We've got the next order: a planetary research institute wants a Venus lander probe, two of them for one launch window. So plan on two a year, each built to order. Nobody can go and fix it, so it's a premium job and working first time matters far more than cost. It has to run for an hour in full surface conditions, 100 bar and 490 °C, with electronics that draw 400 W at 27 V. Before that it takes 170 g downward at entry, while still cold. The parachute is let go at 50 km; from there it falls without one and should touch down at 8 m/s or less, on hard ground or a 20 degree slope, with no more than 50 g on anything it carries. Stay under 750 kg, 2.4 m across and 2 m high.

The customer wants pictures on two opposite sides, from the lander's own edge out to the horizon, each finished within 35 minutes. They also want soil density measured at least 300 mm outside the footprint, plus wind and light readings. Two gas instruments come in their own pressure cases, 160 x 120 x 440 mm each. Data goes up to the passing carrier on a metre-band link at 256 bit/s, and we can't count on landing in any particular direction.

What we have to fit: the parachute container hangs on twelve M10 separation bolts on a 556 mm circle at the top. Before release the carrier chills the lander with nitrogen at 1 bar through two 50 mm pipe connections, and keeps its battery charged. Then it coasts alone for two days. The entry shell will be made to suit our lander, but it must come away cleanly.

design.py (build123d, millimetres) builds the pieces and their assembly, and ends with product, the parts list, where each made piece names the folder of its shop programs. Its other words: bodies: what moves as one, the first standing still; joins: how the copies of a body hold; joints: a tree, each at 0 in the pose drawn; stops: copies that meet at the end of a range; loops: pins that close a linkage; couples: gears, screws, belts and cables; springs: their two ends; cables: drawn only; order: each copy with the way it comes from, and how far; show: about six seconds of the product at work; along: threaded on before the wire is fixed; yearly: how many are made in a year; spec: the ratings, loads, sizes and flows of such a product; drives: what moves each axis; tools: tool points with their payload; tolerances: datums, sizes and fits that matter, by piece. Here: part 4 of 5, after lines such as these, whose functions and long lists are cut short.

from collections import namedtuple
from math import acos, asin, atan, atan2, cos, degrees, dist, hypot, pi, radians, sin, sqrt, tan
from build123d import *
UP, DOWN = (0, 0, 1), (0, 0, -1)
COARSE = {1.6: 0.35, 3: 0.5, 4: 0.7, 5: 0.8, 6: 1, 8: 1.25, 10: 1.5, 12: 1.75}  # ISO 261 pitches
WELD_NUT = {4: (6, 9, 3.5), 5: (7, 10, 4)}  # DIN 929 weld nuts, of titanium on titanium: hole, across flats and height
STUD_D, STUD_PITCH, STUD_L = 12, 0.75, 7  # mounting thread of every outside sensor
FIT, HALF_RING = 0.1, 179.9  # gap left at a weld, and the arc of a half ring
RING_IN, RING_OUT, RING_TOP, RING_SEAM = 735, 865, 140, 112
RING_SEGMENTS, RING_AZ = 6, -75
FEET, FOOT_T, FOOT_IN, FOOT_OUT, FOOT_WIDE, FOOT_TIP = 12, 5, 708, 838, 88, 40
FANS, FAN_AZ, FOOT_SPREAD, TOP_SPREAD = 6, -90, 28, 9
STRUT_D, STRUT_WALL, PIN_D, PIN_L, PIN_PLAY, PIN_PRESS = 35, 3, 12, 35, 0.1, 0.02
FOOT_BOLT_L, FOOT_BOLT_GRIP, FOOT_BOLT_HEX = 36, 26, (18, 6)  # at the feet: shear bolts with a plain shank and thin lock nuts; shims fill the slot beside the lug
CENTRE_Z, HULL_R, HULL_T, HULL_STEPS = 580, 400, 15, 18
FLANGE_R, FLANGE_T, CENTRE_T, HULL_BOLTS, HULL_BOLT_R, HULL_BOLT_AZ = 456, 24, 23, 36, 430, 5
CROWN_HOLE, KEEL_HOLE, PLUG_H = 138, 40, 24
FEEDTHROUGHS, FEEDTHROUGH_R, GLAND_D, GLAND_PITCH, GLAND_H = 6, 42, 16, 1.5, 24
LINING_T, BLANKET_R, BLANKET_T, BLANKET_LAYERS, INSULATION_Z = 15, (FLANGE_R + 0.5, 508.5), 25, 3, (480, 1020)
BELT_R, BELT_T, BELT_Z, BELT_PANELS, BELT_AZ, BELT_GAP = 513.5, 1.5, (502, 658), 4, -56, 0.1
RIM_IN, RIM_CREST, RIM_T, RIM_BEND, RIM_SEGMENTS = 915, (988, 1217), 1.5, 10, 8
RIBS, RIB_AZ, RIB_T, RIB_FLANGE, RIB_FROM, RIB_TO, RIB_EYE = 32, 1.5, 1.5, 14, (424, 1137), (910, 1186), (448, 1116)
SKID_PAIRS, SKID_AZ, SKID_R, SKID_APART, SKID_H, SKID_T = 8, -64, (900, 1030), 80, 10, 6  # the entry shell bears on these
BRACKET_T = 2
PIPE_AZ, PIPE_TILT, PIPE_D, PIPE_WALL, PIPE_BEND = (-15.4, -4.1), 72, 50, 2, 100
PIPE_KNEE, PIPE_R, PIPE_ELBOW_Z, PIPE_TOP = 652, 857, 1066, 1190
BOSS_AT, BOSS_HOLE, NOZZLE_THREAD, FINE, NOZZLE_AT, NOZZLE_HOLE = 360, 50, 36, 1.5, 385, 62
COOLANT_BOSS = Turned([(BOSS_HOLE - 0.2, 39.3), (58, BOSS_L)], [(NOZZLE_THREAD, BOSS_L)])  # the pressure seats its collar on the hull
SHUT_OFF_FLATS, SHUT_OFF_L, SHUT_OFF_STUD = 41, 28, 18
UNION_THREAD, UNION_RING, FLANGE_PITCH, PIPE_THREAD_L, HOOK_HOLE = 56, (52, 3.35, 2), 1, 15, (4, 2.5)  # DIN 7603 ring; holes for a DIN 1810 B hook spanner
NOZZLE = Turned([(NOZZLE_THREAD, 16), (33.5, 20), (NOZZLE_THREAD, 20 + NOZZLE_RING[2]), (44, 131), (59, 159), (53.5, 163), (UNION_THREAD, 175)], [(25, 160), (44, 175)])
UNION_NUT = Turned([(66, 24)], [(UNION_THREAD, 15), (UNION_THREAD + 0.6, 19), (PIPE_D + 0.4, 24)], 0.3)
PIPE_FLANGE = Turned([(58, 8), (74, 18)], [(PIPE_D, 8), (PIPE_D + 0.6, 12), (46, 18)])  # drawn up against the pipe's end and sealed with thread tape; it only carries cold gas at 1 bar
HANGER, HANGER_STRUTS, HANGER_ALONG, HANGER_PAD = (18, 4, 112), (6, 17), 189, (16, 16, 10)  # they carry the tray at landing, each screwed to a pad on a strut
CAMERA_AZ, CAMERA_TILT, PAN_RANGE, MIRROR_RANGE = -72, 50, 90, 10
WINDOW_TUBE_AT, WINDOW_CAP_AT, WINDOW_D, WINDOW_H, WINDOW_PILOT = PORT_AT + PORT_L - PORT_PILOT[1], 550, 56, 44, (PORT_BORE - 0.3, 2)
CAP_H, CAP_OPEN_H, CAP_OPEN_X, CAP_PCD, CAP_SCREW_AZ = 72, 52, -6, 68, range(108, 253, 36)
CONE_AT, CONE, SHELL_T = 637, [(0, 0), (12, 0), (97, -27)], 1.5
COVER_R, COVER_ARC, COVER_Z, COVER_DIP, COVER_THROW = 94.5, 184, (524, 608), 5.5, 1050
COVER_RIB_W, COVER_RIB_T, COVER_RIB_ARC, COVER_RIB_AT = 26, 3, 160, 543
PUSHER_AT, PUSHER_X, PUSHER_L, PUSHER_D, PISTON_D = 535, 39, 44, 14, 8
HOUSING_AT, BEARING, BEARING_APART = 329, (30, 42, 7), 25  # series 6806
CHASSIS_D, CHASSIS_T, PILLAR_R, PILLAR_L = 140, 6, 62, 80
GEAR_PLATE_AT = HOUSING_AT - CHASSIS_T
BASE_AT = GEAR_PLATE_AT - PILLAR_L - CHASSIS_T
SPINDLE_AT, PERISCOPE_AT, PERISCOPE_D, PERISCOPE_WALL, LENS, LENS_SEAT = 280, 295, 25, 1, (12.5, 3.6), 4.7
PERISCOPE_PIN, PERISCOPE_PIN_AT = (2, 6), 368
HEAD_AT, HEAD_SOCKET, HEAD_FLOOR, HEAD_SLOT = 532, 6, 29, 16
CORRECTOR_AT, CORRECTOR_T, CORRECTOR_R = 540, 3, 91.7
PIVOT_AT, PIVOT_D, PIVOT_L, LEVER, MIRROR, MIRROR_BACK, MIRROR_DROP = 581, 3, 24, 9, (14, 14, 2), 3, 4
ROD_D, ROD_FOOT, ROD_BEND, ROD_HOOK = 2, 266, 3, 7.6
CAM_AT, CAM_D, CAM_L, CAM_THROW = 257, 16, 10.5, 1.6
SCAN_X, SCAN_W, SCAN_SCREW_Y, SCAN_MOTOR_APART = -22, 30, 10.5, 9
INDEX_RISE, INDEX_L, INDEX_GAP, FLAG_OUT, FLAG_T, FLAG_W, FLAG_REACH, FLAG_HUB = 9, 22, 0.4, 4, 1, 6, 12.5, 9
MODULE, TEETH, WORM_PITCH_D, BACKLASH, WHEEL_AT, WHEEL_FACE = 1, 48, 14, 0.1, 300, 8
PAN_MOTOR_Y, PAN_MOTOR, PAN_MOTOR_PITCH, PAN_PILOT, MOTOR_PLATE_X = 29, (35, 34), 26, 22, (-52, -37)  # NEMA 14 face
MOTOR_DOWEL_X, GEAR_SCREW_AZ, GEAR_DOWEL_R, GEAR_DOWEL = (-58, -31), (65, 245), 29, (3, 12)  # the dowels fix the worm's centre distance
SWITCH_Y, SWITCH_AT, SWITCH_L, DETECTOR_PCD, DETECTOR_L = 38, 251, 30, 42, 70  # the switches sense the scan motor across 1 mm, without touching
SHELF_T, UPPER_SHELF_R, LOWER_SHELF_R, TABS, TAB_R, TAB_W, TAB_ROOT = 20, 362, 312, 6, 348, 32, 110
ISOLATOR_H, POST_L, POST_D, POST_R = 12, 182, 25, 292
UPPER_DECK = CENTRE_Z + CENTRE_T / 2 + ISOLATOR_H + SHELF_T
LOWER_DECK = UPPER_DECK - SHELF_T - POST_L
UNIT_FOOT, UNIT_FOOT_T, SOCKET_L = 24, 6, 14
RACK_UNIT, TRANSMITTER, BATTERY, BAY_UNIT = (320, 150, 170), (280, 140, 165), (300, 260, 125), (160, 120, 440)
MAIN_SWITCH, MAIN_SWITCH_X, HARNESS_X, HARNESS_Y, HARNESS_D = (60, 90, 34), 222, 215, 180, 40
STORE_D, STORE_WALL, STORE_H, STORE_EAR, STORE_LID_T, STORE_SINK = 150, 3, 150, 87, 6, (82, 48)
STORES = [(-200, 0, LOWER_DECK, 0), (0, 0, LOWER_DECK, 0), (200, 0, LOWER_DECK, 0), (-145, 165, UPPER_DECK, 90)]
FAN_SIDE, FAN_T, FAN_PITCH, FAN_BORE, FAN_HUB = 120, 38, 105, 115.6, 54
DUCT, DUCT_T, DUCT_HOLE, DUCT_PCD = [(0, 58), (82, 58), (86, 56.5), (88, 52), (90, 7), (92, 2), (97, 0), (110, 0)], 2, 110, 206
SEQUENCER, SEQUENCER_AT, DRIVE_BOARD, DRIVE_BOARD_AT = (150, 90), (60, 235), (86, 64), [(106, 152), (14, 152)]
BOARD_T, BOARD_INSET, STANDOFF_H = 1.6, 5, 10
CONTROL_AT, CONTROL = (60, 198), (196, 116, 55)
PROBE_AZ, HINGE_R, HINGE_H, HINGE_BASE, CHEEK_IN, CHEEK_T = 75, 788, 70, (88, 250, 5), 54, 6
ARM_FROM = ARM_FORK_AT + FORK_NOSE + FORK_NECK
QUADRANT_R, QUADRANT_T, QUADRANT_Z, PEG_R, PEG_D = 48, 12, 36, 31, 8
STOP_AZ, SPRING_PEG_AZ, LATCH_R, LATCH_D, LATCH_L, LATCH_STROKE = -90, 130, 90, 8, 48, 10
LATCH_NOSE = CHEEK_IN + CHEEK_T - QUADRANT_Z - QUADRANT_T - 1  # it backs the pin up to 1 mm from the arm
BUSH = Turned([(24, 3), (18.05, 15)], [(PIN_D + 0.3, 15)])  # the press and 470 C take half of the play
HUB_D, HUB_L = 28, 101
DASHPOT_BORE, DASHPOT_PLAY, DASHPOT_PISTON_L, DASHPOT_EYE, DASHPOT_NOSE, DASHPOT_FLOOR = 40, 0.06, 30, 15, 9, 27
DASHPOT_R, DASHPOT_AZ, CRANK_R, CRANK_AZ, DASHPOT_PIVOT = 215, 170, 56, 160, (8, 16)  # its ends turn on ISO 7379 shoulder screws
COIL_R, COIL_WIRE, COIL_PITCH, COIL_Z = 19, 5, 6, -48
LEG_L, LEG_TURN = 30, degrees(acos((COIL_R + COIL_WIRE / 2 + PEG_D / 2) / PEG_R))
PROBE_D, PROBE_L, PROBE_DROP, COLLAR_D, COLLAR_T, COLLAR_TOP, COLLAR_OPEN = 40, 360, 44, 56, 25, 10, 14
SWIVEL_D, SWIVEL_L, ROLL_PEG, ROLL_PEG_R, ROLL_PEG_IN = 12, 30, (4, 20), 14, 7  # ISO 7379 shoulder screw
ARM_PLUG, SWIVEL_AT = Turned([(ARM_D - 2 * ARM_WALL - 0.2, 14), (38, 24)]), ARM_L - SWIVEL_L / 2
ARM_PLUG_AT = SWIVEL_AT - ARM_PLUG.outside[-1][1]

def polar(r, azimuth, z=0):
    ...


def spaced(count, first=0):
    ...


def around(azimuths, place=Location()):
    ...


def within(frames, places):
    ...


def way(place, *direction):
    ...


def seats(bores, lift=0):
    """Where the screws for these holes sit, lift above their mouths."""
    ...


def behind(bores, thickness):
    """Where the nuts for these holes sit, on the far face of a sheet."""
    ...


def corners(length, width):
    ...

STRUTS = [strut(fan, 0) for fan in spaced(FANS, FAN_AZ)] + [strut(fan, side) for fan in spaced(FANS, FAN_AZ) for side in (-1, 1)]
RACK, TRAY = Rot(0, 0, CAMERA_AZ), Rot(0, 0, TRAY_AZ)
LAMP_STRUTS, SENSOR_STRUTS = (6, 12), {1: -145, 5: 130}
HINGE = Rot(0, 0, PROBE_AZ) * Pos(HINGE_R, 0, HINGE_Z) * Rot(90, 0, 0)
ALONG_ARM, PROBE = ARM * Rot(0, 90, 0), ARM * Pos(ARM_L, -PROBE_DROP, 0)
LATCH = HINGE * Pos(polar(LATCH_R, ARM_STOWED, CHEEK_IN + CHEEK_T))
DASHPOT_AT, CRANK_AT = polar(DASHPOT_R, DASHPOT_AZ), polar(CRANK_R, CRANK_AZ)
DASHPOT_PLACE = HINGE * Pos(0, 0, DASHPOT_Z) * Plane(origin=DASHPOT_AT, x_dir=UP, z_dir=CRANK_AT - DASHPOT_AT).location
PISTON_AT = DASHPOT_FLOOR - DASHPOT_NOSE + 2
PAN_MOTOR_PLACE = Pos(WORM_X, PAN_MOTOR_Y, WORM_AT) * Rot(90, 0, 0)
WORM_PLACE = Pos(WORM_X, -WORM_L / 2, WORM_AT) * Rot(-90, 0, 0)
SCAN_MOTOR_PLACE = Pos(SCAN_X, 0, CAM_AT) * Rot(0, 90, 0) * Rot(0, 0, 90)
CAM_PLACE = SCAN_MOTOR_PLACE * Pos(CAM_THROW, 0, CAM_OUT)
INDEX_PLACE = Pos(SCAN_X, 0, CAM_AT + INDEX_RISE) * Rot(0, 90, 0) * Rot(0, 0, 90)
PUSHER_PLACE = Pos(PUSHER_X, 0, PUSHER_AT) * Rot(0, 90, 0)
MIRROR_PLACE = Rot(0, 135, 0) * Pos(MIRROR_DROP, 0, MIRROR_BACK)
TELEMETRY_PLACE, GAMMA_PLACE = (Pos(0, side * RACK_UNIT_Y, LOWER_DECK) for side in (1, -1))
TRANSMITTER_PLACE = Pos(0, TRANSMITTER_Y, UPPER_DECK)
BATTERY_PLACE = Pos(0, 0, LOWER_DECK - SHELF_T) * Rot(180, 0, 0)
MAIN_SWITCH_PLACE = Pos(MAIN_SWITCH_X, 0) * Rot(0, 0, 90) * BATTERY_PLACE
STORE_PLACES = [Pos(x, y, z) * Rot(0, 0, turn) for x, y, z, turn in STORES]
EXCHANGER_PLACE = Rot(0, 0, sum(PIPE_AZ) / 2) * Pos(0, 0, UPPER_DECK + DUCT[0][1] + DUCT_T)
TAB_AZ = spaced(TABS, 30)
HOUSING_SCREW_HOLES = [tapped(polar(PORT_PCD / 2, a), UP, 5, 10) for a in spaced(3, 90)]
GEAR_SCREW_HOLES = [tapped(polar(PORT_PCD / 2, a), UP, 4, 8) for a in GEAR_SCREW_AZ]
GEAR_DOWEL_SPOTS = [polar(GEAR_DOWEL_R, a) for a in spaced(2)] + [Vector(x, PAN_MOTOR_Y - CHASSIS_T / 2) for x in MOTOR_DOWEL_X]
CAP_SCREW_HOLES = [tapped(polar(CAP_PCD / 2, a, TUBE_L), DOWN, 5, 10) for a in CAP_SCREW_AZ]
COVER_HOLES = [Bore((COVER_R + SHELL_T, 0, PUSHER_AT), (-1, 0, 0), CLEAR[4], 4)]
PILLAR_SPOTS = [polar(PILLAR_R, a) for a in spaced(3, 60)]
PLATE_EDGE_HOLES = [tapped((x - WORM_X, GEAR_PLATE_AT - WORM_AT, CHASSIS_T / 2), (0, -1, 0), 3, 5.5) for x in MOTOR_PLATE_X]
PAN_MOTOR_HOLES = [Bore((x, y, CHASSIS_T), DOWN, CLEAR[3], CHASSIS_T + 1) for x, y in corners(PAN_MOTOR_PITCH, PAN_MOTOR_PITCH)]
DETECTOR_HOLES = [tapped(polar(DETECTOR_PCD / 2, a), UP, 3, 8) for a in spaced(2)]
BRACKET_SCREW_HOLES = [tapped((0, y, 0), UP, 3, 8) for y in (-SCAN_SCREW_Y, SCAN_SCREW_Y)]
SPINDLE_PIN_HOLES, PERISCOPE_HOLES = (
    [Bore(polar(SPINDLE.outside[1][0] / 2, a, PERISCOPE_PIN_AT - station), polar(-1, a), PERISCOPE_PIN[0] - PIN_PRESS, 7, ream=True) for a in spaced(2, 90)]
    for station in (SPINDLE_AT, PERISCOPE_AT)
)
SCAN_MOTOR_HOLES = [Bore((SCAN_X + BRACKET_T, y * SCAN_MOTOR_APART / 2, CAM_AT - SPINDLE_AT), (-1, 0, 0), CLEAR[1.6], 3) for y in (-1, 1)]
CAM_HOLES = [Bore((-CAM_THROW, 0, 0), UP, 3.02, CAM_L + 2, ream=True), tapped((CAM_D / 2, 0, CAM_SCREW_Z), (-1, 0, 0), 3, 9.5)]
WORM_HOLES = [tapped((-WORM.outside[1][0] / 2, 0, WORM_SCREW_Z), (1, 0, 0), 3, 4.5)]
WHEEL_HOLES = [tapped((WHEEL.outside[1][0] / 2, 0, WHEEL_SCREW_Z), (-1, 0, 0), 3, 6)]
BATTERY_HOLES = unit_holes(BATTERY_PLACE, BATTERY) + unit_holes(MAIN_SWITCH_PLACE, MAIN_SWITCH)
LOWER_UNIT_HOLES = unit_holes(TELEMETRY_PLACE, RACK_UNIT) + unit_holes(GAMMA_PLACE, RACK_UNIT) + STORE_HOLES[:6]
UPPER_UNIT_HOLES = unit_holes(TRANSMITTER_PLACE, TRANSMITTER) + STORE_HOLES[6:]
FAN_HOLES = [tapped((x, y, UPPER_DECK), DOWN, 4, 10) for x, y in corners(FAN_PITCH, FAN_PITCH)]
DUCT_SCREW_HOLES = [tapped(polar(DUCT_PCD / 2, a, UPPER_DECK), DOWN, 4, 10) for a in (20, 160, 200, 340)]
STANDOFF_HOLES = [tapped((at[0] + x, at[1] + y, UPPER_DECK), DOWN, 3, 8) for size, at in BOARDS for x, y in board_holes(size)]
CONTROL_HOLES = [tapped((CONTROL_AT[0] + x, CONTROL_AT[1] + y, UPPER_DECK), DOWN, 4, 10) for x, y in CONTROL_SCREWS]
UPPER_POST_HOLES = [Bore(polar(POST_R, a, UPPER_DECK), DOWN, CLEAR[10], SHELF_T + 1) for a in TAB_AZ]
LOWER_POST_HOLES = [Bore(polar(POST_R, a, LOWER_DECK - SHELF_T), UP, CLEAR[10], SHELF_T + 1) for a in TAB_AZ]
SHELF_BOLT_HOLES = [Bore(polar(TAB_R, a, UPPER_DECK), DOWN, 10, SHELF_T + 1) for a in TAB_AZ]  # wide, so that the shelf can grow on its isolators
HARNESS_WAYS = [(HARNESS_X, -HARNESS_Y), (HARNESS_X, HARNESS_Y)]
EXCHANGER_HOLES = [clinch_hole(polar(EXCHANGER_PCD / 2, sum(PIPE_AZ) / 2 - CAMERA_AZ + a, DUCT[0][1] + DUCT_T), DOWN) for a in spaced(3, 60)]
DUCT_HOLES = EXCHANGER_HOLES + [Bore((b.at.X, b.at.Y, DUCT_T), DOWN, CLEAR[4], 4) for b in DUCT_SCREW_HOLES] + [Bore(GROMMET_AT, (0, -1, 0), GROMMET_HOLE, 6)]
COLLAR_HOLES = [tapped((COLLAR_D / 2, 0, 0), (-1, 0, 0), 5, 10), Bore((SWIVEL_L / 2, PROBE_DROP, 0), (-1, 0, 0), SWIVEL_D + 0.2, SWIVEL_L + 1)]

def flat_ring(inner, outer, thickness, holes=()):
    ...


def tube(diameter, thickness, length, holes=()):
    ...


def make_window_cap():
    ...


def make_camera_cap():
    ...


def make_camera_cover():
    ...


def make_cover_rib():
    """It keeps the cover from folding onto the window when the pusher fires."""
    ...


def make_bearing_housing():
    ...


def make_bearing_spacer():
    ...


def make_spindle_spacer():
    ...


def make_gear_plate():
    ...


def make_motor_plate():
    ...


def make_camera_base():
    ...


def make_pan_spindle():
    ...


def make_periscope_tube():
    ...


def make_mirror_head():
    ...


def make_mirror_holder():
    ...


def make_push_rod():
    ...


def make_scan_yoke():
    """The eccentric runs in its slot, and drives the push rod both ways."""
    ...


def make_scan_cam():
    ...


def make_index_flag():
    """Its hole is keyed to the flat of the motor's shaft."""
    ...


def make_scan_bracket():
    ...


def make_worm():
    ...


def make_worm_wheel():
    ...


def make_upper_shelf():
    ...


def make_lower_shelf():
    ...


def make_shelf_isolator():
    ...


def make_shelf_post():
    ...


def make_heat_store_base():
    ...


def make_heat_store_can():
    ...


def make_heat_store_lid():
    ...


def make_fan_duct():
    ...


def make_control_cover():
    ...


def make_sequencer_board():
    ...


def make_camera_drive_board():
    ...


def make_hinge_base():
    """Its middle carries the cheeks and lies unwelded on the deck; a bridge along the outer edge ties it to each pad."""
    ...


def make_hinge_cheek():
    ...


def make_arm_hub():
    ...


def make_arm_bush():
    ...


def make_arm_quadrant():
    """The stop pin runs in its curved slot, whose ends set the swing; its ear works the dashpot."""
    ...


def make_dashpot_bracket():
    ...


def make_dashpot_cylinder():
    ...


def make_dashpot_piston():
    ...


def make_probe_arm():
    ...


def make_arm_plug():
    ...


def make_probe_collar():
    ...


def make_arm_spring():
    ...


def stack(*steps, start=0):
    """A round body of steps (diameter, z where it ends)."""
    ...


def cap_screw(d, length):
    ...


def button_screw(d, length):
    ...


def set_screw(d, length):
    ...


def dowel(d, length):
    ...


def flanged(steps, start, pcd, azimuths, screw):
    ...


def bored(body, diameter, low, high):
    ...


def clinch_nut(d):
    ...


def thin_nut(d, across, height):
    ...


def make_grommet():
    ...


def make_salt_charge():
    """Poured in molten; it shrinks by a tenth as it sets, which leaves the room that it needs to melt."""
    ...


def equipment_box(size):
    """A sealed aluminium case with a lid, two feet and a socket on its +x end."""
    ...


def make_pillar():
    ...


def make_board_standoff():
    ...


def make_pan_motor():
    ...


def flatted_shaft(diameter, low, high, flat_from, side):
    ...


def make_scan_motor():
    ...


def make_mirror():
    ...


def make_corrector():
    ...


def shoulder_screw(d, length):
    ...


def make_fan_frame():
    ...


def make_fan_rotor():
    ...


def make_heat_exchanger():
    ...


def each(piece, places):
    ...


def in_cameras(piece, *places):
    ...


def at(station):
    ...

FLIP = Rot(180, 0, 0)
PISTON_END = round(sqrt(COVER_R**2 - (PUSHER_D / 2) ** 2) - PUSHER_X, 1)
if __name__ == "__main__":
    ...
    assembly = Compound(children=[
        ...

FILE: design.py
        *in_cameras(make_window_cap(), at(WINDOW_CAP_AT)),  # Window cap
        *in_cameras(cap_screw(5, 80), *within([at(WINDOW_TUBE_AT)], seats(CAP_SCREW_HOLES, CAP_H))),  # Window screw
        *in_cameras(make_camera_cap(), at(CONE_AT)),  # Camera cap
        *in_cameras(button_screw(5, 10), at(CONE_AT + SHELL_T)),  # Cap screw
        *in_cameras(make_camera_cover(), Location()),  # Camera cover
        *in_cameras(make_cover_rib(), at(COVER_RIB_AT) * Rot(0, 0, -COVER_RIB_ARC / 2)),  # Cover rib
        *in_cameras(bored(stack((8, 0), (PUSHER_D, PUSHER_L), start=-9), PISTON_D + 0.1, 14, PUSHER_L), PUSHER_PLACE),  # Cover pusher
        *in_cameras(bored(stack((PISTON_D, PUSHER_L), (PUSHER_D, PISTON_END), start=16), 4, PISTON_END - 10, PISTON_END), PUSHER_PLACE),  # Pusher piston
        *in_cameras(button_screw(4, 10), *seats(COVER_HOLES)),  # Cover screw
        *in_cameras(make_bearing_housing(), at(HOUSING_AT)),  # Bearing housing
        *in_cameras(make_bearing_spacer(), at(HOUSING_AT + BEARING[2])),  # Bearing spacer
        *in_cameras(make_spindle_spacer(), at(HOUSING_AT + BEARING[2])),  # Spindle spacer
        *in_cameras(flat_ring(17.05, BEARING[1] / 2, BEARING[2]), at(HOUSING_AT), at(HOUSING_AT + BEARING_APART)),  # Pan bearing outer ring
        *in_cameras(flat_ring(BEARING[0] / 2, 17, BEARING[2]), at(HOUSING_AT), at(HOUSING_AT + BEARING_APART)),  # Pan bearing inner ring
        *in_cameras(make_gear_plate(), at(GEAR_PLATE_AT)),  # Gear plate
        *in_cameras(dowel(*GEAR_DOWEL), *[at(z) * Pos(p) for p, z in zip(GEAR_DOWEL_SPOTS, 2 * [GEAR_PLATE_AT] + 2 * [HOUSING_AT - GEAR_DOWEL[1]])]),  # Gear dowel
        *in_cameras(cap_screw(4, 12), *within([at(GEAR_PLATE_AT)], seats(GEAR_SCREW_HOLES))),  # Gear plate screw

        *in_cameras(cap_screw(5, 50), *within([at(GEAR_PLATE_AT)], seats(HOUSING_SCREW_HOLES))),  # Housing screw
        *in_cameras(make_motor_plate(), PAN_MOTOR_PLACE),  # Motor plate
        *in_cameras(cap_screw(3, 10), *within([PAN_MOTOR_PLACE], seats(PLATE_EDGE_HOLES, CHASSIS_T))),  # Motor plate screw
        *in_cameras(make_pan_motor(), PAN_MOTOR_PLACE),  # Pan motor
        *in_cameras(flatted_shaft(5, -5.9, 22, 7, -1), PAN_MOTOR_PLACE),  # Pan motor shaft
        *in_cameras(cap_screw(3, 10), *within([PAN_MOTOR_PLACE], seats(PAN_MOTOR_HOLES))),  # Pan motor screw
        *in_cameras(make_worm(), WORM_PLACE),  # Worm
        *in_cameras(set_screw(3, 4), WORM_PLACE * seats(WORM_HOLES, 0.5)[0]),  # Worm set screw
        *in_cameras(make_worm_wheel(), at(WHEEL_AT)),  # Worm wheel
        *in_cameras(set_screw(3, 4), at(WHEEL_AT) * seats(WHEEL_HOLES)[0]),  # Wheel set screw
        *in_cameras(make_pillar(), *[at(BASE_AT + CHASSIS_T) * Pos(p) for p in PILLAR_SPOTS]),  # Camera pillar
        *in_cameras(cap_screw(4, 12), *[Pos(p) * end for end in (at(HOUSING_AT), at(BASE_AT) * FLIP) for p in PILLAR_SPOTS]),  # Pillar screw
        *in_cameras(make_camera_base(), at(BASE_AT)),  # Camera base
        *in_cameras(bored(flanged([(32, -4), (50, 0)], -DETECTOR_L, DETECTOR_PCD, spaced(2), 3), 8, -5, 0), at(BASE_AT)),  # Photomultiplier
        *in_cameras(cap_screw(3, 10), *within([at(BASE_AT)], seats(DETECTOR_HOLES, 4))),  # Detector screw
        *in_cameras(stack((8, 0), start=-SWITCH_L), Pos(0, -SWITCH_Y, SWITCH_AT), Pos(0, SWITCH_Y, SWITCH_AT)),  # Pan limit switch
        *in_cameras(thin_nut(8, 13, 4), *[Pos(0, y, BASE_AT) * FLIP for y in (-SWITCH_Y, SWITCH_Y)]),  # Switch lock nut
        *in_cameras(make_pan_spindle(), at(SPINDLE_AT)),  # Pan spindle
        *in_cameras(stack(LENS), at(SPINDLE_AT + LENS_SEAT - LENS[1])),  # Lens
        *in_cameras(make_periscope_tube(), at(PERISCOPE_AT)),  # Periscope tube
        *in_cameras(dowel(*PERISCOPE_PIN), *within([at(SPINDLE_AT)], behind(SPINDLE_PIN_HOLES, 0))),  # Periscope pin
        *in_cameras(make_mirror_head(), at(HEAD_AT)),  # Mirror head
        *in_cameras(make_corrector(), at(CORRECTOR_AT)),  # Corrector lens
        *in_cameras(dowel(PIVOT_D, PIVOT_L), at(PIVOT_AT) * Rot(90, 0, 0) * at(-PIVOT_L / 2)),  # Mirror pin
        *in_cameras(make_mirror_holder(), at(PIVOT_AT)),  # Mirror holder
        *in_cameras(make_mirror(), at(PIVOT_AT) * MIRROR_PLACE),  # Mirror
        *in_cameras(make_push_rod(), Pos(-LEVER, 0, ROD_FOOT)),  # Push rod
        *in_cameras(make_scan_yoke(), Pos(-LEVER, 0, CAM_AT)),  # Scan yoke
        *in_cameras(make_scan_bracket(), at(SPINDLE_AT)),  # Scan bracket
        *in_cameras(cap_screw(3, 8), *within([at(SPINDLE_AT)], seats(BRACKET_SCREW_HOLES, BRACKET_T))),  # Bracket screw
        *in_cameras(make_scan_motor(), SCAN_MOTOR_PLACE),  # Scan motor
        *in_cameras(flatted_shaft(3, -4.5, 10, 1, 1), SCAN_MOTOR_PLACE),  # Scan motor shaft
        *in_cameras(cap_screw(1.6, 4), *within([at(SPINDLE_AT)], seats(SCAN_MOTOR_HOLES))),  # Scan motor screw
        *in_cameras(stack((4, 0), start=-INDEX_L), INDEX_PLACE * at(FLAG_OUT - INDEX_GAP)),  # Index sensor
        *in_cameras(thin_nut(4, 7, 2), INDEX_PLACE * FLIP),  # Index lock nut
        *in_cameras(make_scan_cam(), CAM_PLACE),  # Scan cam
        *in_cameras(make_index_flag(), SCAN_MOTOR_PLACE * at(FLAG_OUT)),  # Index flag
        *in_cameras(set_screw(3, 8), CAM_PLACE * seats(CAM_HOLES[1:], -0.6)[0]),  # Cam set screw
        RACK * make_upper_shelf(),  # Upper shelf-1
        RACK * make_lower_shelf(),  # Lower shelf-1
        *each(make_shelf_isolator(), within([RACK], around(TAB_AZ, Pos(TAB_R, 0, CENTRE_Z + CENTRE_T / 2)))),  # Shelf isolator
        *each(cap_screw(8, 50), within([RACK], seats(SHELF_BOLT_HOLES))),  # Shelf bolt
        *each(make_shelf_post(), within([RACK], around(TAB_AZ, Pos(POST_R, 0, LOWER_DECK)))),  # Shelf post
        *each(tube(HARNESS_D - FIT, 1.5, SHELF_T), [RACK * Pos(x, y, z - SHELF_T) for z in (LOWER_DECK, UPPER_DECK) for x, y in HARNESS_WAYS]),  # Harness bush
        *each(cap_screw(10, 40), within([RACK], seats(LOWER_POST_HOLES + UPPER_POST_HOLES))),  # Post screw
        RACK * BATTERY_PLACE * equipment_box(BATTERY),  # Battery-1
        RACK * MAIN_SWITCH_PLACE * equipment_box(MAIN_SWITCH),  # Main contactor-1
        RACK * TELEMETRY_PLACE * equipment_box(RACK_UNIT),  # Telemetry unit-1
        RACK * GAMMA_PLACE * equipment_box(RACK_UNIT),  # Gamma spectrometer-1
        RACK * TRANSMITTER_PLACE * equipment_box(TRANSMITTER),  # Transmitter-1
        *each(cap_screw(6, 16), within([RACK], seats(BATTERY_HOLES + LOWER_UNIT_HOLES + UPPER_UNIT_HOLES, UNIT_FOOT_T))),  # Unit screw
        *each(make_heat_store_base(), within([RACK], STORE_PLACES)),  # Heat store base
        *each(make_heat_store_can(), within([RACK * at(UNIT_FOOT_T)], STORE_PLACES)),  # Heat store can
        *each(make_salt_charge(), within([RACK * at(UNIT_FOOT_T)], STORE_PLACES)),  # Salt charge
        *each(make_heat_store_lid(), within([RACK * at(UNIT_FOOT_T + STORE_H)], STORE_PLACES)),  # Heat store lid
        *each(button_screw(6, STORE_LID_T), within([RACK * at(UNIT_FOOT_T + STORE_H + STORE_LID_T)], STORE_PLACES)),  # Fill plug
        RACK * at(UPPER_DECK) * make_fan_frame(),  # Fan frame-1
        RACK * at(UPPER_DECK) * make_fan_rotor(),  # Fan rotor-1
        *each(cap_screw(4, 45), within([RACK], seats(FAN_HOLES, FAN_T))),  # Fan screw
        RACK * at(UPPER_DECK) * make_fan_duct(),  # Fan duct-1
        *each(clinch_nut(4), within([RACK * at(UPPER_DECK)], behind(EXCHANGER_HOLES, DUCT_T))),  # Duct nut
        RACK * at(UPPER_DECK) * seats(DUCT_HOLES)[-1] * make_grommet(),  # Duct grommet-1
        EXCHANGER_PLACE * make_heat_exchanger(),  # Heat exchanger-1
        *each(cap_screw(4, 10), within([RACK], seats(DUCT_SCREW_HOLES, DUCT_T) + within([at(UPPER_DECK)], seats(EXCHANGER_HOLES, 4)))),  # Duct screw
        RACK * Pos(*SEQUENCER_AT, UPPER_DECK + STANDOFF_H) * make_sequencer_board(),  # Sequencer board-1
        *each(make_camera_drive_board(), [RACK * Pos(x, y, UPPER_DECK + STANDOFF_H) for x, y in DRIVE_BOARD_AT]),  # Camera drive board
        *each(make_board_standoff(), within([RACK], seats(STANDOFF_HOLES))),  # Board standoff
        *each(cap_screw(3, 6), within([RACK], seats(STANDOFF_HOLES, STANDOFF_H + BOARD_T))),  # Board screw
        RACK * Pos(*CONTROL_AT, UPPER_DECK) * make_control_cover(),  # Control cover-1
        *each(button_screw(4, 10), within([RACK], seats(CONTROL_HOLES, SHELL_T))),  # Control screw
        Rot(0, 0, PROBE_AZ) * Pos(HINGE_R, 0, RING_TOP) * make_hinge_base(),  # Hinge base-1
        *each(make_hinge_cheek(), [HINGE * at(-CHEEK_IN - CHEEK_T), HINGE * at(CHEEK_IN)]),  # Hinge cheek
        HINGE * at(-CHEEK_IN - CHEEK_T) * dowel(PIN_D, 2 * (CHEEK_IN + CHEEK_T)),  # Hinge pin-1
        HINGE * Pos(polar(PEG_R, STOP_AZ, -CHEEK_IN - CHEEK_T)) * dowel(PEG_D, 2 * (CHEEK_IN + CHEEK_T)),  # Stop pin-1
        HINGE * Pos(polar(PEG_R, SPRING_PEG_AZ, QUADRANT_Z + QUADRANT_T - 28)) * dowel(PEG_D, 28),  # Spring peg-1
        HINGE * at(-HUB_L / 2) * make_arm_hub(),  # Arm hub-1
        *each(make_arm_bush(), [HINGE * end * at(-HUB_L / 2 - BUSH.outside[0][1]) for end in (Location(), FLIP)]),  # Arm bush
        HINGE * at(QUADRANT_Z) * make_arm_quadrant(),  # Arm quadrant-1
        ALONG_ARM * at(ARM_FROM) * make_probe_arm(),  # Probe arm-1
        ALONG_ARM * at(ARM_PLUG_AT) * make_arm_plug(),  # Arm plug-1
        ALONG_ARM * Pos(0, ROLL_PEG_R, SWIVEL_AT - ROLL_PEG_IN) * dowel(*ROLL_PEG),  # Roll peg-1
        ALONG_ARM * at(SWIVEL_AT) * shoulder_screw(SWIVEL_D, SWIVEL_L),  # Swivel screw-1
        PROBE * make_probe_collar(),  # Probe collar-1
        PROBE * seats(COLLAR_HOLES)[0] * set_screw(5, 8),  # Probe set screw-1
        PROBE * at(-PROBE_L / 2) * dowel(PROBE_D, PROBE_L),  # Density probe-1
        HINGE * at(QUADRANT_Z) * make_dashpot_bracket(),  # Dashpot bracket-1
        DASHPOT_PLACE * at(-DASHPOT_NOSE) * make_dashpot_cylinder(),  # Dashpot cylinder-1
        DASHPOT_PLACE * at(PISTON_AT) * make_dashpot_piston(),  # Dashpot piston-1
        *each(shoulder_screw(*DASHPOT_PIVOT), [HINGE * at(QUADRANT_Z) * Pos(p) * FLIP for p in (DASHPOT_AT, CRANK_AT)]),  # Dashpot screw
        HINGE * at(COIL_Z) * Rot(0, 0, STOP_AZ + LEG_TURN) * make_arm_spring(),  # Arm spring-1
        LATCH * bored(stack((STUD_D, 0), (22, LATCH_L), start=-LATCH_NOSE), LATCH_D + 0.1, -LATCH_NOSE, 10 + LATCH_STROKE),  # Pin puller-1
        LATCH * stack((LATCH_D, 10), start=-LATCH_NOSE - LATCH_STROKE),  # Latch pin-1
    ])


TITANIUM, ALUMINIUM, SHEET_ALUMINIUM, STAINLESS, BRONZE = "titanium grade 2", "aluminium 6061-T6", "aluminium 5052-H32", "stainless steel 304", "phosphor bronze"
BARE, POLISHED, SMOKED = "titanium", "polished stainless steel", "#57524a metal"  # smoked: the tint that annealing leaves on titanium
CREAM, STRAW, IVORY, OLIVE, GREY, BROWN = "#dfc08e paint", "#ead3a6 paint", "#dcc9aa paint", "#96927a paint", "#8d9296 paint", "#87471f plastic"


def made(material, finish, *names, **more):
    return {name: {"folder": name.lower().replace(" ", "_"), "material": material, "finish": finish, **more} for name in names}


def unit(name, material, finish, grams, *threads):
    return {"bought": name, "material": material, "finish": finish, "grams": grams, "threads": list(threads)}


def male(d, start, end, pitch=0):
    return {"male": True, "d": d, "pitch": pitch or COARSE[d], "from": [0, 0, start], "to": [0, 0, end]}


def female(d, start, end, pitch=0, x=0, y=0):
    return {"male": False, "d": d, "pitch": pitch or COARSE[d], "from": [x, y, start], "to": [x, y, end]}


def copies(name, count, first=1):
    return [f"{name}-{k}" for k in range(first, first + count)]


def nth(name, count, n):
    """The count copies that belong to the nth of several like groups."""
    return copies(name, count, count * (n - 1) + 1)


def welds(these, to):
    return [[name, to, "weld"] for name in these]


def clinched(nuts, sheet):
    return [[nut, sheet, "press"] for nut in nuts]


def put(names, direction=None, travel=0, **more):
    step = {"put": [names] if isinstance(names, str) else names, **more}
    return step if direction is None else {**step, "from": list(Vector(direction)), "travel": travel}


def driven(name, places, travel, first=1):
    """One step for each screw, along its own axis."""
    return [put(f"{name}-{k}", way(place, *UP), travel) for k, place in enumerate(places, first)]


def group(name, steps, direction, travel):
    return [{"group": name, "steps": steps}, put("@" + name, direction, travel)]


STUD = male(STUD_D, 0, -STUD_L, STUD_PITCH)
GLAND = male(GLAND_D, 0, -PLUG_H - 4, GLAND_PITCH)
PAN_MOTOR_NAME = "dry-lubricated stepper motor 35 x 34, 0.8 A, 0.18 N m"
SCAN_MOTOR_NAME = "micro metal gear motor N20, 12 V, 30 rpm, 0.08 N m, encoder"
BEARING_NAME = "thin section bearing 30 x 42 x 7, radial, 2.9 kN"
FAN_NAME = "brushless fan motor 27 V 7 W with impeller and frame 120 x 38, 185 m3/h"
# The charges stand bare in the gas, so they are of the heat-proof kind; samples of each lot are soaked and fired at 500 C and 100 bar.
CARTRIDGE = "metal seals, heat-proof cartridge rated 500 C for 3 h at 100 bar, self-ignition above 600 C"
PUSHER_NAME = f"pyrotechnic pusher cylinder, bore 8, 1500 N, with shear pin, {CARTRIDGE}"
PULLER_NAME = f"pyrotechnic pin puller cylinder, pin 8, stroke 10, 900 N, side load 8 kN, {CARTRIDGE}"
PICKUP_NAME = "wind pulse pickup 36 x 24 on dry ball bearings"
FASTENERS = {
    "ISO4017 M10x70": ["Hull bolt"], "ISO4762 M8x50": ["Shelf bolt"], "ISO4762 M10x40": ["Post screw"], "ISO4762 M8x40": ["Disc bolt"],
    "ISO4762 M6x16": ["Lid screw", "Unit screw", "Bay screw"], "ISO4762 M6x12": ["Hanger screw"], "ISO4762 M5x50": ["Housing screw", "Port screw"],
    "ISO4762 M4x16": ["Spacer screw", "Tray screw"], "ISO4762 M4x45": ["Fan screw"], "ISO4762 M4x12": ["Pillar screw", "Gear plate screw"],
    "ISO4762 M4x10": ["Lamp screw", "Duct screw"], "ISO4762 M3x10": ["Motor plate screw", "Pan motor screw", "Detector screw"],
    "ISO4762 M3x8": ["Bracket screw"], "ISO4762 M3x6": ["Board screw"], "ISO4762 M1.6x4": ["Scan motor screw"],
    "ISO7380 M6x6": ["Fill plug"], "ISO7380 M5x12": ["Foot screw"], "ISO7380 M5x10": ["Cap screw"], "ISO7380 M4x25": ["Antenna screw"],
    "ISO7380 M4x16": ["Nephelometer screw"], "ISO7380 M4x10": ["Cover screw", "Control screw"], "ISO7380 M4x8": ["Waist screw", "Hatch screw"],
    "ISO4026 M5x8": ["Probe set screw"], "ISO4026 M3x8": ["Cam set screw"],
    "ISO4026 M3x4": ["Wind set screw", "Worm set screw", "Wheel set screw"], "ISO2338 12x120": ["Hinge pin"], "ISO2338 4x20": ["Roll peg"],
    "ISO2338 10x60": ["Hull dowel"], "ISO2338 8x120": ["Stop pin"], "ISO2338 8x28": ["Spring peg"], "ISO2338 3x24": ["Mirror pin"], "ISO2338 3x12": ["Gear dowel"],
    "ISO2338 8x40": ["Disc dowel"], "ISO2338 2x6": ["Periscope pin"], "CLINCH M4": ["Duct nut"], "ISO4035 M8x1": ["Switch lock nut"], "ISO4035 M4x0.5": ["Index lock nut"],
}
# These are grade 12.9, the other steel screws stainless A4-80. All are locked: with thread lock inside the hull, with ceramic cement outside.
HIGH_TENSILE = ("Shelf bolt", "Post screw", "Unit screw")
# What clamps titanium in the hot gas is of titanium too, fitted with boron nitride paste: it grows with the joint, and stays tight.
# A disc bolt is set to 12 kN and keeps 9 kN at 490 C; two dowels locate the joint.
HOT_SCREW = {"material": "titanium grade 5", "finish": BARE}
OUTSIDE_SCREWS = (
    "Disc bolt", "Lid screw", "Bay screw", "Spacer screw", "Antenna screw", "Tray screw", "Hanger screw", "Foot screw", "Waist screw", "Hatch screw",
    "Lamp screw", "Nephelometer screw", "Cap screw",
)
PIECES = {
    **made(TITANIUM, POLISHED, "Ring shell", "Radial strut", "Diagonal strut", "Strut fork", "Pipe ferrule", "Pipe sleeve", "Bay wall", "Top flange", "Bay flange", "Bay lid", "Lamp reflector", "Sampling tube"),
    **made(TITANIUM, SMOKED, "Lower skin", "Waist panel", "Seam strap", "Sensor beam", "Sensor tray", "Tray hanger", "Plug bracket", "Valve hatch"),
    **made(TITANIUM, BARE, "Foot plate", "Foot gusset", "Foot lug", "Hull lug", "Inlet stub", "Strut patch", "Spoiler ring", "Strut saddle", "Sensor plate", "Disc skid"),
    **made(TITANIUM, BARE, "Ring floor", "Diagonal hull lug", "Hanger pad", "Pod web", "Spectrometer shelf", "Dashpot bracket", "Nut strip", "Hatch ring"),
    **made(TITANIUM, BARE, "Lower dome", "Upper dome", "Lower flange", "Upper flange", "Centre ring", "Feedthrough plate", "Valve boss", "Neck", "Neck flange", "Disc carrier", "Bay floor"),
    **made(TITANIUM, BARE, "Camera port", "Window tube", "Window lid", "Window cap", "Periscope tube", "Mirror head", "Mirror holder", "Push rod", "Shelf isolator", "Wind hub", "Wind cup"),
    **made(TITANIUM, BARE, "Hinge base", "Hinge cheek", "Arm hub", "Arm quadrant", "Probe arm", "Arm plug", "Probe collar"),
    **made(TITANIUM, BARE, "Coolant boss", threads=[female(NOZZLE_THREAD, COOLANT_BOSS.inside[0][1], 0, FINE)]),
    **made(TITANIUM, IVORY, "Coolant nozzle", threads=[male(NOZZLE_THREAD, 0, NOZZLE.outside[0][1], FINE), male(UNION_THREAD, NOZZLE.outside[-2][1], NOZZLE.outside[-1][1], FINE)]),
    **made(TITANIUM, IVORY, "Union nut", threads=[female(UNION_THREAD, 0, UNION_NUT.inside[0][1], FINE)]),
    **made(TITANIUM, BARE, "Pipe flange", threads=[female(PIPE_D, 0, PIPE_FLANGE.inside[0][1], FLANGE_PITCH)]),
    **made(TITANIUM, POLISHED, "Cooling pipe", threads=[{**male(PIPE_D, 0, 0, FLANGE_PITCH), "from": [PIPE_R, 0, PIPE_TOP - PIPE_THREAD_L], "to": [PIPE_R, 0, PIPE_TOP]}]),
    **made(TITANIUM, IVORY, "Upper skin", "Spectrometer pod", "Nephelometer fairing", "Inlet fairing", "Fairing cheek", "Camera hood", "Camera cap", "Camera cover", "Cover rib"),
    **made(TITANIUM, CREAM, "Ring deck", "Aerobrake disc", "Disc rib", "Inner hoop", "Outer hoop", "Wind bracket", "Photometer leg", "Photometer table", "Antenna drum", "Drum cap", "Lamp bracket"),
    **made(TITANIUM, STRAW, "Long antenna strip", "Antenna strip", "Short antenna strip"),
    **made(TITANIUM, OLIVE, "Disc rim"),
    **made("phenolic laminate", BROWN, "Antenna spacer", "Odd antenna spacer", "Antenna ring"),
    **made("foam", "#c9a86a plastic", "Upper insulation", "Lower insulation", "Crown insulation", "Waist insulation", "Tube insulation", "Hatch insulation"),
    **made("foam", "#e6e2d6 plastic", "Upper lining", "Lower lining"),
    **made(ALUMINIUM, "aluminium", "Bearing housing", "Bearing spacer", "Gear plate", "Motor plate", "Camera base"),
    **made("aluminium 7075-T6", "aluminium", "Upper shelf", "Lower shelf", "Shelf post"),
    **made(SHEET_ALUMINIUM, "aluminium", "Scan bracket", "Fan duct", "Control cover"),
    **made(STAINLESS, "stainless steel", "Pan spindle", "Spindle spacer", "Worm", "Scan cam", "Dashpot cylinder", "Heat store base", "Heat store can", "Heat store lid"),
    **made("stainless spring steel 301", "stainless steel", "Arm spring"),
    **made(BRONZE, "bronze", "Worm wheel", "Scan yoke", "Arm bush", "Dashpot piston"),
    **made("steel DC01", "nickel", "Index flag"),
    **made("FR4", "green plastic", "Sequencer board", "Camera drive board"),
    **{name: {"bought": size, "finish": "blackened steel" if name in HIGH_TENSILE else "stainless steel"} for size, names in FASTENERS.items() for name in names},
    **{name: {"bought": size, **HOT_SCREW} for size, names in FASTENERS.items() for name in names if name in OUTSIDE_SCREWS},
    **{name: unit("hexagon weld nut DIN 929 M4, titanium", TITANIUM, BARE, 0.9, female(4, -0.6, WELD_NUT[4][2])) for name in ("Strap nut", "Fairing nut", "Lamp nut")},
    "Deck nut": unit("hexagon weld nut DIN 929 M5, titanium", TITANIUM, BARE, 1.3, female(5, -0.6, WELD_NUT[5][2])),
    "Hull gasket": {"bought": "annealed gold sealing wire 1.5, as crushed", "material": "gold", "finish": "gold"},
    "Waist packing": unit("silica felt tape for 1000 C, packed to 200 kg/m3", "felt", "white plastic", 3700),
    "Neck packing": unit("silica felt strip for 1000 C, packed to 200 kg/m3", "felt", "white plastic", 1600),
    "Foot bolt": unit("hexagon shear bolt M12 x 36, ground shank 26 long, Inconel 718, 1275 MPa", "Inconel 718", "stainless steel", 45, male(PIN_D, -FOOT_BOLT_GRIP, -FOOT_BOLT_L)),
    "Foot nut": unit("thin all-metal lock nut M12, 18 across flats, 6 high, stainless A4", STAINLESS, "stainless steel", 9, female(PIN_D, 0, FOOT_BOLT_HEX[1])),
    "Foot shim": unit("shim ring DIN 988, 12 by 18, chosen from 0.1 to 1 mm, stainless A2", STAINLESS, "stainless steel", 0.5),
    "Strut pin": unit("clevis pin ISO2341 B 12 x 35, 3.2 mm cross hole, Inconel 718, 1275 MPa", "Inconel 718", "stainless steel", 40),
    "Split pin": {**unit("opened split pin ISO1234 3.2 x 20, in 12 mm pin, stainless A4", STAINLESS, "stainless steel", 1.2), "set": True},
    "Feedthrough": unit("glass-to-metal feedthrough M16 x 1.5, 150 bar, 10 A", STAINLESS, "stainless steel", 75, GLAND),
    "Fill valve": unit("nitrogen fill valve M16 x 1.5, metal seat, 150 bar", STAINLESS, "stainless steel", 85, GLAND),
    "Gland sealing ring": unit("flat sealing ring DIN 7603 16 x 20 x 1.5, copper, for M16", "copper", "copper", 1.4),
    "Coolant sealing ring": unit("flat sealing ring DIN 7603 36 x 42 x 2, copper, for M36", "copper", "copper", 6.3),
    "Union sealing ring": unit("flat sealing ring DIN 7603 45 x 52 x 2, copper", "copper", "copper", 9),
    "Port gasket": unit("silver-plated Inconel C-ring for outside pressure, 74 across, section 1.6, as squeezed", "Inconel 718", "silver", 1.1),
    "Window gasket": unit("silver-plated Inconel C-ring for outside pressure, 50 across, section 1.6, as squeezed", "Inconel 718", "silver", 0.8),
    "Window spring": unit("disc spring DIN 2093 A, 40 x 20.4 x 2.25, 6500 N, Inconel 718, pressed from 3.15 to 2.6", "Inconel 718", "stainless steel", 17),
    "Window screw": {"bought": "ISO4762 M5x80", **HOT_SCREW},
    "Strip screw": {"bought": "ISO7380 M3x10", **HOT_SCREW, "finish": STRAW},
    "Pod screw": {"bought": "ISO7380 M4x10", **HOT_SCREW, "finish": IVORY},
    "Shut-off valve": unit("slam-shut angle valve M36 x 1.5, swivel outlet, metal seat, shuts above 3 bar, holds 150 bar", STAINLESS, "stainless steel", 300, male(NOZZLE_THREAD, 0, -SHUT_OFF_STUD, FINE)),
    "Sensor lock nut": unit("panel nut M12 x 0.75, 15 across flats, 3 high", STAINLESS, "stainless steel", 2, female(STUD_D, 0, 3, STUD_PITCH)),
    "Harness bush": unit("silicone sleeve 40 x 37 x 20", "silicone", "white plastic", 4),
    "Main contactor": unit("latching contactor 27 V 40 A in a case, set and reset coils 0.5 A, with 25 A main fuse and fused charging and standby terminals", "aluminium", GREY, 300),
    "Junction box": unit("junction head for mineral-insulated cable, 40 x 26", STAINLESS, "stainless steel", 140, STUD),
    "Spectrophotometer": unit("spectrophotometer head 36 x 50 with light guide socket", TITANIUM, BARE, 150, STUD),
    "Light collector": unit("quartz diffuser head 30 x 48 for a light guide", TITANIUM, GREY, 90, STUD),
    "Nephelometer": unit("backscatter nephelometer head 50 x 82", TITANIUM, "black paint", 560),
    "Sky photometer": unit("sky photometer head 92 x 30", TITANIUM, GREY, 520, STUD),
    "Ground photometer": unit("photometer head 26 x 6", TITANIUM, "black paint", 15, STUD),
    "Separation plug": unit("pull-off separation connector 24 x 16", STAINLESS, IVORY, 35, STUD),
    "Thermometer": unit("platinum resistance thermometer in a 22 x 58 shield", TITANIUM, GREY, 60, STUD),
    "Arming plug": unit("safe-and-arm connector, 12 pins, with flight plug and shorting plug, 44 x 48, 10 A, for 500 C", STAINLESS, "stainless steel", 200, STUD),
    "Accelerometer": unit("three-axis accelerometer in a pressure can 108 x 162", TITANIUM, "#74767a metal", 3800),
    "Barometer": unit("pressure transducer 150 bar, 56 x 150", TITANIUM, "#74767a metal", 900),
    "Floodlamp": unit("halogen floodlamp 27 V 100 W in a quartz pressure bulb", "glass", "chrome", 130),
    "Wind pickup": unit(PICKUP_NAME, TITANIUM, GREY, 70, STUD),
    "Wind spindle": unit(PICKUP_NAME, STAINLESS, "stainless steel", 5),
    "Mass spectrometer": unit("mass spectrometer 27 V 20 W in a pressure case", TITANIUM, BARE, 14000),
    "Cloud analyser": unit("cloud particle analyser 27 V 10 W in a pressure case", TITANIUM, BARE, 12000),
    "Battery": unit("silver-zinc battery 27 V 60 Ah", "aluminium", "dark grey paint", 23000),
    "Telemetry unit": unit("telemetry and picture encoder 27 V 25 W, 256 bit/s", "aluminium", GREY, 12500),
    "Gamma spectrometer": unit("sodium iodide gamma spectrometer 27 V 10 W", "aluminium", GREY, 16000),
    "Transmitter": unit("metre-band transmitter with quartz oscillator, 27 V 90 W, 50 ohm", "aluminium", GREY, 11000),
    "Salt charge": unit("lithium nitrate trihydrate, melts at 30 C", "salt", "white plastic", 3400),
    "Heat exchanger": unit("plate-fin gas heat exchanger 130 x 90", "aluminium", "aluminium", 1700),
    "Duct grommet": {**unit("rubber grommet for a 12 mm hole, 12 x 8, 3 mm panel", "rubber", "black rubber", 1), "flexible": True},
    "Fan frame": unit(FAN_NAME, "aluminium", "black paint", 260),
    "Fan rotor": unit(FAN_NAME, "aluminium", "dark grey paint", 124),
    "Board standoff": unit("stainless board pillar M3 x 10, male-female", STAINLESS, "stainless steel", 2, male(3, 0, -6), female(3, STANDOFF_H, 3)),
    "Camera pillar": unit("hexagon standoff M4 x 80, female-female, 8 across flats", STAINLESS, "stainless steel", 33, female(4, 0, 10), female(4, PILLAR_L, PILLAR_L - 10)),
    "Quartz window": unit("fused quartz tube 56 x 36 x 44, lapped ends", "glass", "clear", 140),
    "Lens": unit("achromatic doublet 12.5 mm, f 50 mm, coated 400-700 nm", "glass", "clear", 1),
    "Corrector lens": unit("plano-convex cylinder lens 12.5 mm, f 200 mm, fused silica", "glass", "clear", 0.8),
    "Mirror": unit("front-surface mirror 14 x 14 x 2", "glass", "chrome", 1),
    "Photomultiplier": unit("photomultiplier module 32 x 70 with pinhole, 12 V 0.5 W", "aluminium", "black paint", 120),
    "Pan limit switch": unit("inductive home and limit switch M8 x 1, 12 V", STAINLESS, "stainless steel", 9, male(8, 0, -SWITCH_L, 1)),
    "Index sensor": unit("inductive sensor M4 x 0.5, 22 long, 12 V, range 0.8", STAINLESS, "stainless steel", 2, male(4, 0, -INDEX_L, 0.5)),

    "Pan motor": unit(PAN_MOTOR_NAME, "laminated steel", "black paint", 166, *[female(3, 0, -4.5, x=x, y=y) for x, y in corners(PAN_MOTOR_PITCH, PAN_MOTOR_PITCH)]),
    "Pan motor shaft": unit(PAN_MOTOR_NAME, "stainless steel 303", "ground steel", 4),
    "Scan motor": unit(SCAN_MOTOR_NAME, "steel", "zinc steel", 10.5, *[female(1.6, 0, -2.5, x=x * SCAN_MOTOR_APART / 2) for x in (-1, 1)]),
    "Scan motor shaft": unit(SCAN_MOTOR_NAME, "steel", "steel", 0.7),
    "Pan bearing outer ring": unit(BEARING_NAME, "bearing steel", "ground steel", 15),
    "Pan bearing inner ring": unit(BEARING_NAME, "bearing steel", "ground steel", 10),
    "Cover pusher": unit(PUSHER_NAME, STAINLESS, "stainless steel", 42, male(8, 0, -9)),
    "Pusher piston": unit(PUSHER_NAME, STAINLESS, "stainless steel", 23, female(4, PISTON_END, PISTON_END - 10)),
    "Pin puller": unit(PULLER_NAME, STAINLESS, "stainless steel", 120, male(STUD_D, 0, -CHEEK_T, STUD_PITCH)),
    "Latch pin": unit(PULLER_NAME, "hardened steel", "ground steel", 12),
    "Density probe": unit("gamma backscatter densitometer 40 x 360", TITANIUM, BARE, 2000),
    "Dashpot screw": unit("shoulder screw 8 x 16, M6, ISO 7379, stainless A4", STAINLESS, "stainless steel", 14, male(6, 0, -11)),
    "Swivel screw": unit("shoulder screw 12 x 30, M10, ISO 7379, stainless A4", STAINLESS, "stainless steel", 49, male(10, 0, -16)),
}


def foot_of(s):
    return round((degrees(atan2(s.foot.Y, s.foot.X)) - FAN_AZ) * FEET / 360) % FEET + 1


def deck_under(azimuth):
    return f"Ring deck-{int((azimuth - RING_AZ) % 360 * RING_SEGMENTS / 360) + 1}"


STRUT_NAMES = copies("Radial strut", FANS) + copies("Diagonal strut", 2 * FANS)
FOOT_EYES = copies("Foot gusset", FANS) + copies("Foot lug", 2 * FANS)
HULL_EYES = copies("Hull lug", FANS) + copies("Diagonal hull lug", 2 * FANS)
ARM_FORK = f"Strut fork-{2 * len(STRUTS) + 1}"
BLANKET_NAMES = copies("Waist insulation", 2 * BLANKET_LAYERS)
STRIP_NAMES = copies("Long antenna strip", 2) + copies("Antenna strip", 4) + copies("Short antenna strip", 2)

# Titanium is TIG welded under argon: the hull all round and gas-tight; the rim in stitches, so that the outside pressure gets in.
# Insulation, optics, yokes and harness bushes are bonded with heat-proof cement.
JOINS = [
    *[[f"Ring shell-{k}", other, "weld"] for k in range(1, RING_SEGMENTS + 1) for other in (f"Ring deck-{k}", f"Ring shell-{k % RING_SEGMENTS + 1}")],
    *[[f"{name}-{k}", f"{name}-{k % RING_SEGMENTS + 1}", "weld"] for name in ("Ring deck", "Ring floor") for k in range(1, RING_SEGMENTS + 1)],
    *[[f"Ring floor-{k}", f"Ring deck-{k}", "weld"] for k in range(1, RING_SEGMENTS + 1)],
    *[[f"Foot plate-{k}", deck_under(a), "weld"] for k, a in enumerate(spaced(FEET, FAN_AZ), 1)],
    *[[eye, f"Foot plate-{foot_of(s)}", "weld"] for eye, s in zip(FOOT_EYES, STRUTS)],
    *[join for n, name in enumerate(STRUT_NAMES, 1) for join in welds(nth("Strut fork", 2, n), name)],
    *[[f"Split pin-{n}", f"Strut pin-{n}", "linked"] for n in range(1, len(STRUTS) + 1)],
    *welds(HULL_EYES + ["Lower dome-1"], "Lower flange-1"),
    *welds(HULL_EYES, "Lower dome-1"),
    *[[name, "Lower flange-1", "press"] for name in copies("Hull dowel", 2)],
    *welds(["Valve boss-1"], "Lower dome-1"),
    *welds(["Upper flange-1", "Feedthrough plate-1", "Neck-1", *copies("Camera port", 2), *copies("Coolant boss", 2)], "Upper dome-1"),
    *welds(["Neck flange-1"], "Neck-1"),
    *[[name, "Neck flange-1", "press"] for name in copies("Disc dowel", 2)],
    *[[name, "Upper dome-1", "glue"] for name in ("Upper lining-1", "Upper insulation-1", "Crown insulation-1")],
    *[[name, "Lower dome-1", "glue"] for name in ("Lower lining-1", "Lower insulation-1")],
    *[[half, above, "glue"] for half, above in zip(BLANKET_NAMES, 2 * ["Upper insulation-1"] + BLANKET_NAMES)],
    ["Waist packing-1", "Lower dome-1", "glue"],
    ["Neck packing-1", "Neck-1", "glue"],
    *welds(copies("Strut patch", len(STRUTS)) + ["Hatch ring-1", "Spoiler ring-1"], "Lower skin-1"),
    ["Hatch insulation-1", "Valve hatch-1", "glue"],
    *welds(["Spoiler ring-1", "Sensor beam-1", *copies("Tray hanger", 2)], "Sensor tray-1"),
    *welds(copies("Fairing cheek", 4) + ["Pod web-1", "Inlet stub-1"], "Upper skin-1"),
    ["Spectrometer shelf-1", "Pod web-1", "weld"],
    *welds(nth("Fairing cheek", 2, 1), "Nephelometer fairing-1"),
    *welds(nth("Fairing cheek", 2, 2), "Inlet fairing-1"),
    *welds(["Sampling tube-1"], "Fairing cheek-4"),
    *welds(copies("Disc rim", RIM_SEGMENTS) + copies("Disc rib", RIBS) + copies("Inner hoop", 2) + copies("Outer hoop", 2), "Aerobrake disc-1"),
    *welds(copies("Disc skid", 2 * SKID_PAIRS) + copies("Camera hood", 2) + copies("Wind bracket", 2) + copies("Photometer leg", 2) + ["Plug bracket-1", "Antenna drum-1"], "Aerobrake disc-1"),
    *welds(copies("Photometer leg", 2), "Photometer table-1"),
    *[join for n in (1, 2) for join in welds(nth("Wind cup", 3, n), f"Wind hub-{n}")],
    *welds(["Bay floor-1", "Bay flange-1", "Drum cap-1"], "Bay wall-1"),
    *[join for n in (1, 2) for join in welds([f"Pipe ferrule-{n}", f"Pipe sleeve-{n}"], f"Cooling pipe-{n}")],
    *[[f"Lamp bracket-{n}", STRUT_NAMES[k], "weld"] for n, k in enumerate(LAMP_STRUTS, 1)],
    *[join for n, k in enumerate(SENSOR_STRUTS, 1) for to in (STRUT_NAMES[k], f"Sensor plate-{n}") for join in welds(nth("Strut saddle", 2, n), to)],
    *[join for n in range(1, len(STORES) + 1) for join in welds([f"Heat store base-{n}", f"Heat store lid-{n}"], f"Heat store can-{n}")],
    *[[f"Fill plug-{n}", f"Heat store lid-{n}", "weld"] for n in range(1, len(STORES) + 1)],
    *[
        [f"{a}-{n}", f"{b}-{n}", how]
        for n in (1, 2)
        for a, b, how in (
            ("Mirror head", "Periscope tube", "weld"), ("Periscope tube", "Pan spindle", "glue"), ("Lens", "Pan spindle", "glue"),
            ("Mirror", "Mirror holder", "glue"), ("Mirror pin", "Mirror head", "press"), ("Scan yoke", "Push rod", "glue"),
            ("Corrector lens", "Mirror head", "glue"), ("Index flag", "Scan cam", "glue"), ("Cover rib", "Camera cover", "weld"),
        )
    ],
    *[[name, f"Pan spindle-{n}", "press"] for n in (1, 2) for name in nth("Pan bearing inner ring", 2, n) + nth("Periscope pin", 2, n)],
    *[[pin, f"{seat}-{n}", "press"] for n in (1, 2) for pin, seat in zip(nth("Gear dowel", 4, n), 2 * ["Bearing housing"] + 2 * ["Motor plate"])],
    *[[half, f"Window tube-{n}", "glue"] for n in (1, 2) for half in nth("Tube insulation", 2, n)],
    *[join for n in range(1, BELT_PANELS + 1) for join in welds([f"Seam strap-{n}"], f"Waist panel-{n}") + welds([f"Strap nut-{n}"], f"Seam strap-{n}")],
    *clinched(copies("Duct nut", 3), "Fan duct-1"),
    *welds(copies("Fairing nut", 2), "Nephelometer fairing-1"),
    *welds(nth("Nut strip", BELT_PANELS, 1), "Lower skin-1"),
    *welds(nth("Nut strip", BELT_PANELS, 2), "Upper skin-1"),
    *[join for n in (1, 2) for join in welds(nth("Lamp nut", 3, n), f"Lamp bracket-{n}")],
    *[join for n in range(1, RING_SEGMENTS + 1) for join in welds(nth("Deck nut", 4, n), f"Ring deck-{n}")],
    *[[bush, shelf, "glue"] for n, shelf in enumerate(("Lower shelf-1", "Upper shelf-1"), 1) for bush in nth("Harness bush", 2, n)],
    *[[f"Hanger pad-{n}", STRUT_NAMES[k], "weld"] for n, k in enumerate(HANGER_STRUTS, 1)],
    *welds(copies("Hinge cheek", 2) + ["Dashpot bracket-1", deck_under(PROBE_AZ - 1), deck_under(PROBE_AZ + 1)], "Hinge base-1"),
    *[[pin, cheek, "press"] for pin in ("Hinge pin-1", "Stop pin-1") for cheek in copies("Hinge cheek", 2)],
    *welds(["Arm hub-1", ARM_FORK], "Arm quadrant-1"),
    *welds([ARM_FORK, "Arm plug-1"], "Probe arm-1"),
    *[[name, "Arm hub-1", "press"] for name in copies("Arm bush", 2)],
    ["Roll peg-1", "Arm plug-1", "press"],
    ["Spring peg-1", "Arm quadrant-1", "press"],
]


def camera_bodies(n):
    own = lambda *names: [f"{name}-{n}" for name in names]
    turning = own("Pan spindle", "Spindle spacer", "Worm wheel", "Wheel set screw", "Lens", "Periscope tube", "Mirror head", "Corrector lens", "Mirror pin")
    turning += own("Scan bracket", "Scan motor", "Index sensor", "Index lock nut")
    return {
        f"periscope {n}": turning + [name for pair in ("Pan bearing inner ring", "Bracket screw", "Scan motor screw", "Periscope pin") for name in nth(pair, 2, n)],
        f"worm {n}": own("Pan motor shaft", "Worm", "Worm set screw"),
        f"cam {n}": own("Scan motor shaft", "Scan cam", "Cam set screw", "Index flag"),
        f"rod {n}": own("Push rod", "Scan yoke"),
        f"mirror {n}": own("Mirror holder", "Mirror"),
        f"cover {n}": own("Camera cover", "Cover rib", "Pusher piston", "Cover screw"),
    }


def joint(name, kind, on, moves, place, axis, **more):
    return {"name": name, "type": kind, "on": on, "moves": moves, "at": place.position, "axis": way(place, *axis), **more}


def camera_joints(n, camera):
    # The cam gives the rod 1.6 mm and the mirror 10.2 degrees each way; their ranges include the play.
    # A cover's piston is guided for 28 mm; after that, cover and piston fly free in an arc
    head, stroke = f"periscope {n}", CAM_THROW + 0.1
    return [
        joint(f"pan {n}", "hinge", "lander", head, camera * at(HOUSING_AT + 16), UP, range=[-PAN_RANGE, PAN_RANGE]),
        joint(f"pan worm {n}", "hinge", "lander", f"worm {n}", camera * PAN_MOTOR_PLACE, DOWN),
        joint(f"line scan {n}", "hinge", head, f"cam {n}", camera * SCAN_MOTOR_PLACE, UP),
        joint(f"rod lift {n}", "slide", head, f"rod {n}", camera * Pos(-LEVER, 0, SPINDLE_AT), UP, range=[-stroke, stroke]),
        joint(f"mirror nod {n}", "hinge", head, f"mirror {n}", camera * at(PIVOT_AT), (0, 1, 0), range=[-MIRROR_RANGE - 0.5, MIRROR_RANGE + 0.5]),
        joint(f"cover throw {n}", "slide", "lander", f"cover {n}", camera * PUSHER_PLACE * at(PUSHER_L), UP, range=[0, COVER_THROW], comes_out=True),
    ]


def camera_steps(n, camera):
    """The scanner is built on the bench and goes into its port from inside the hull."""
    own = lambda name: f"{name}-{n}"
    x, y, z = (way(camera, *axis) for axis in ((1, 0, 0), (0, 1, 0), UP))
    lower, upper = ([f"Pan bearing outer ring-{k}", f"Pan bearing inner ring-{k}"] for k in (2 * n - 1, 2 * n))
    pan_drive = [
        put(own("Motor plate")),
        put([own("Pan motor"), own("Pan motor shaft")], y, 30),
        put(nth("Pan motor screw", 4, n), -y, 15),
        put(own("Worm"), -y, 20),
        put(own("Worm set screw"), -x, 8),
    ]
    scanner = [
        put(own("Pan spindle")),
        *group(f"periscope tube {n}", [put(own("Periscope tube")), put(own("Mirror head"), z, 15)], z, 85),
        *[put(pin, y * side, 10) for pin, side in zip(nth("Periscope pin", 2, n), (1, -1))],
        put(own("Lens"), -z, 8),
        put(own("Corrector lens"), z, 55),
        put(upper, -z, 90),
        put(own("Spindle spacer"), -z, 80),
        put(own("Bearing spacer"), -z, 80),
        put(lower, -z, 65),
        *group(f"bearing housing {n}", [put(own("Bearing housing")), put(nth("Gear dowel", 2, 2 * n - 1), -z, 10)], z, 280),
        put(own("Gear plate"), -z, 55),
        put(nth("Gear plate screw", 2, n), -z, 15),
        put(own("Worm wheel"), -z, 55),
        put(own("Wheel set screw"), x, 10),
        *group(f"pan drive {n}", pan_drive, -x, 70),
        put(nth("Gear dowel", 2, 2 * n), z, 15),
        put(nth("Motor plate screw", 2, n), z, 15),
        *group(f"mirror and rod {n}", [put(own("Mirror holder")), put(own("Mirror"), (x - z).normalized(), 5), put(own("Push rod"), -y, 20)], z, 345),
        put(own("Mirror pin"), y, 30),
        *group(f"scan bracket {n}", [put(own("Scan bracket")), put(own("Index sensor"), -x, 10), put(own("Index lock nut"), -x, 25)], -z, 30),
        put(nth("Bracket screw", 2, n), -z, 10),
        put(own("Scan yoke"), -z, 30),
        put([own("Scan motor"), own("Scan motor shaft")], -x, 15),
        put(nth("Scan motor screw", 2, n), x, 10),
        put(own("Index flag"), path=[list(x * 6), list(-z * 25)]),
        put(own("Scan cam"), x, 10),
        put(own("Cam set screw"), y, 10),
        put(nth("Camera pillar", 3, n), -z, 10),
        put(nth("Pillar screw", 3, 2 * n - 1), z, 15),
    ]
    detector = [put(own("Camera base")), put(own("Photomultiplier"), -z, 10), put(nth("Detector screw", 2, n), -z, 15), put(nth("Pan limit switch", 2, n), -z, 20)]
    detector.append(put(nth("Switch lock nut", 2, n), -z, 20))
    return [
        *group(f"scanner {n}", scanner, -z, 245),
        put(nth("Housing screw", 3, n), -z, 55),
        *group(f"detector {n}", detector, -z, 20),
        put(nth("Pillar screw", 3, 2 * n), -z, 15),
    ]
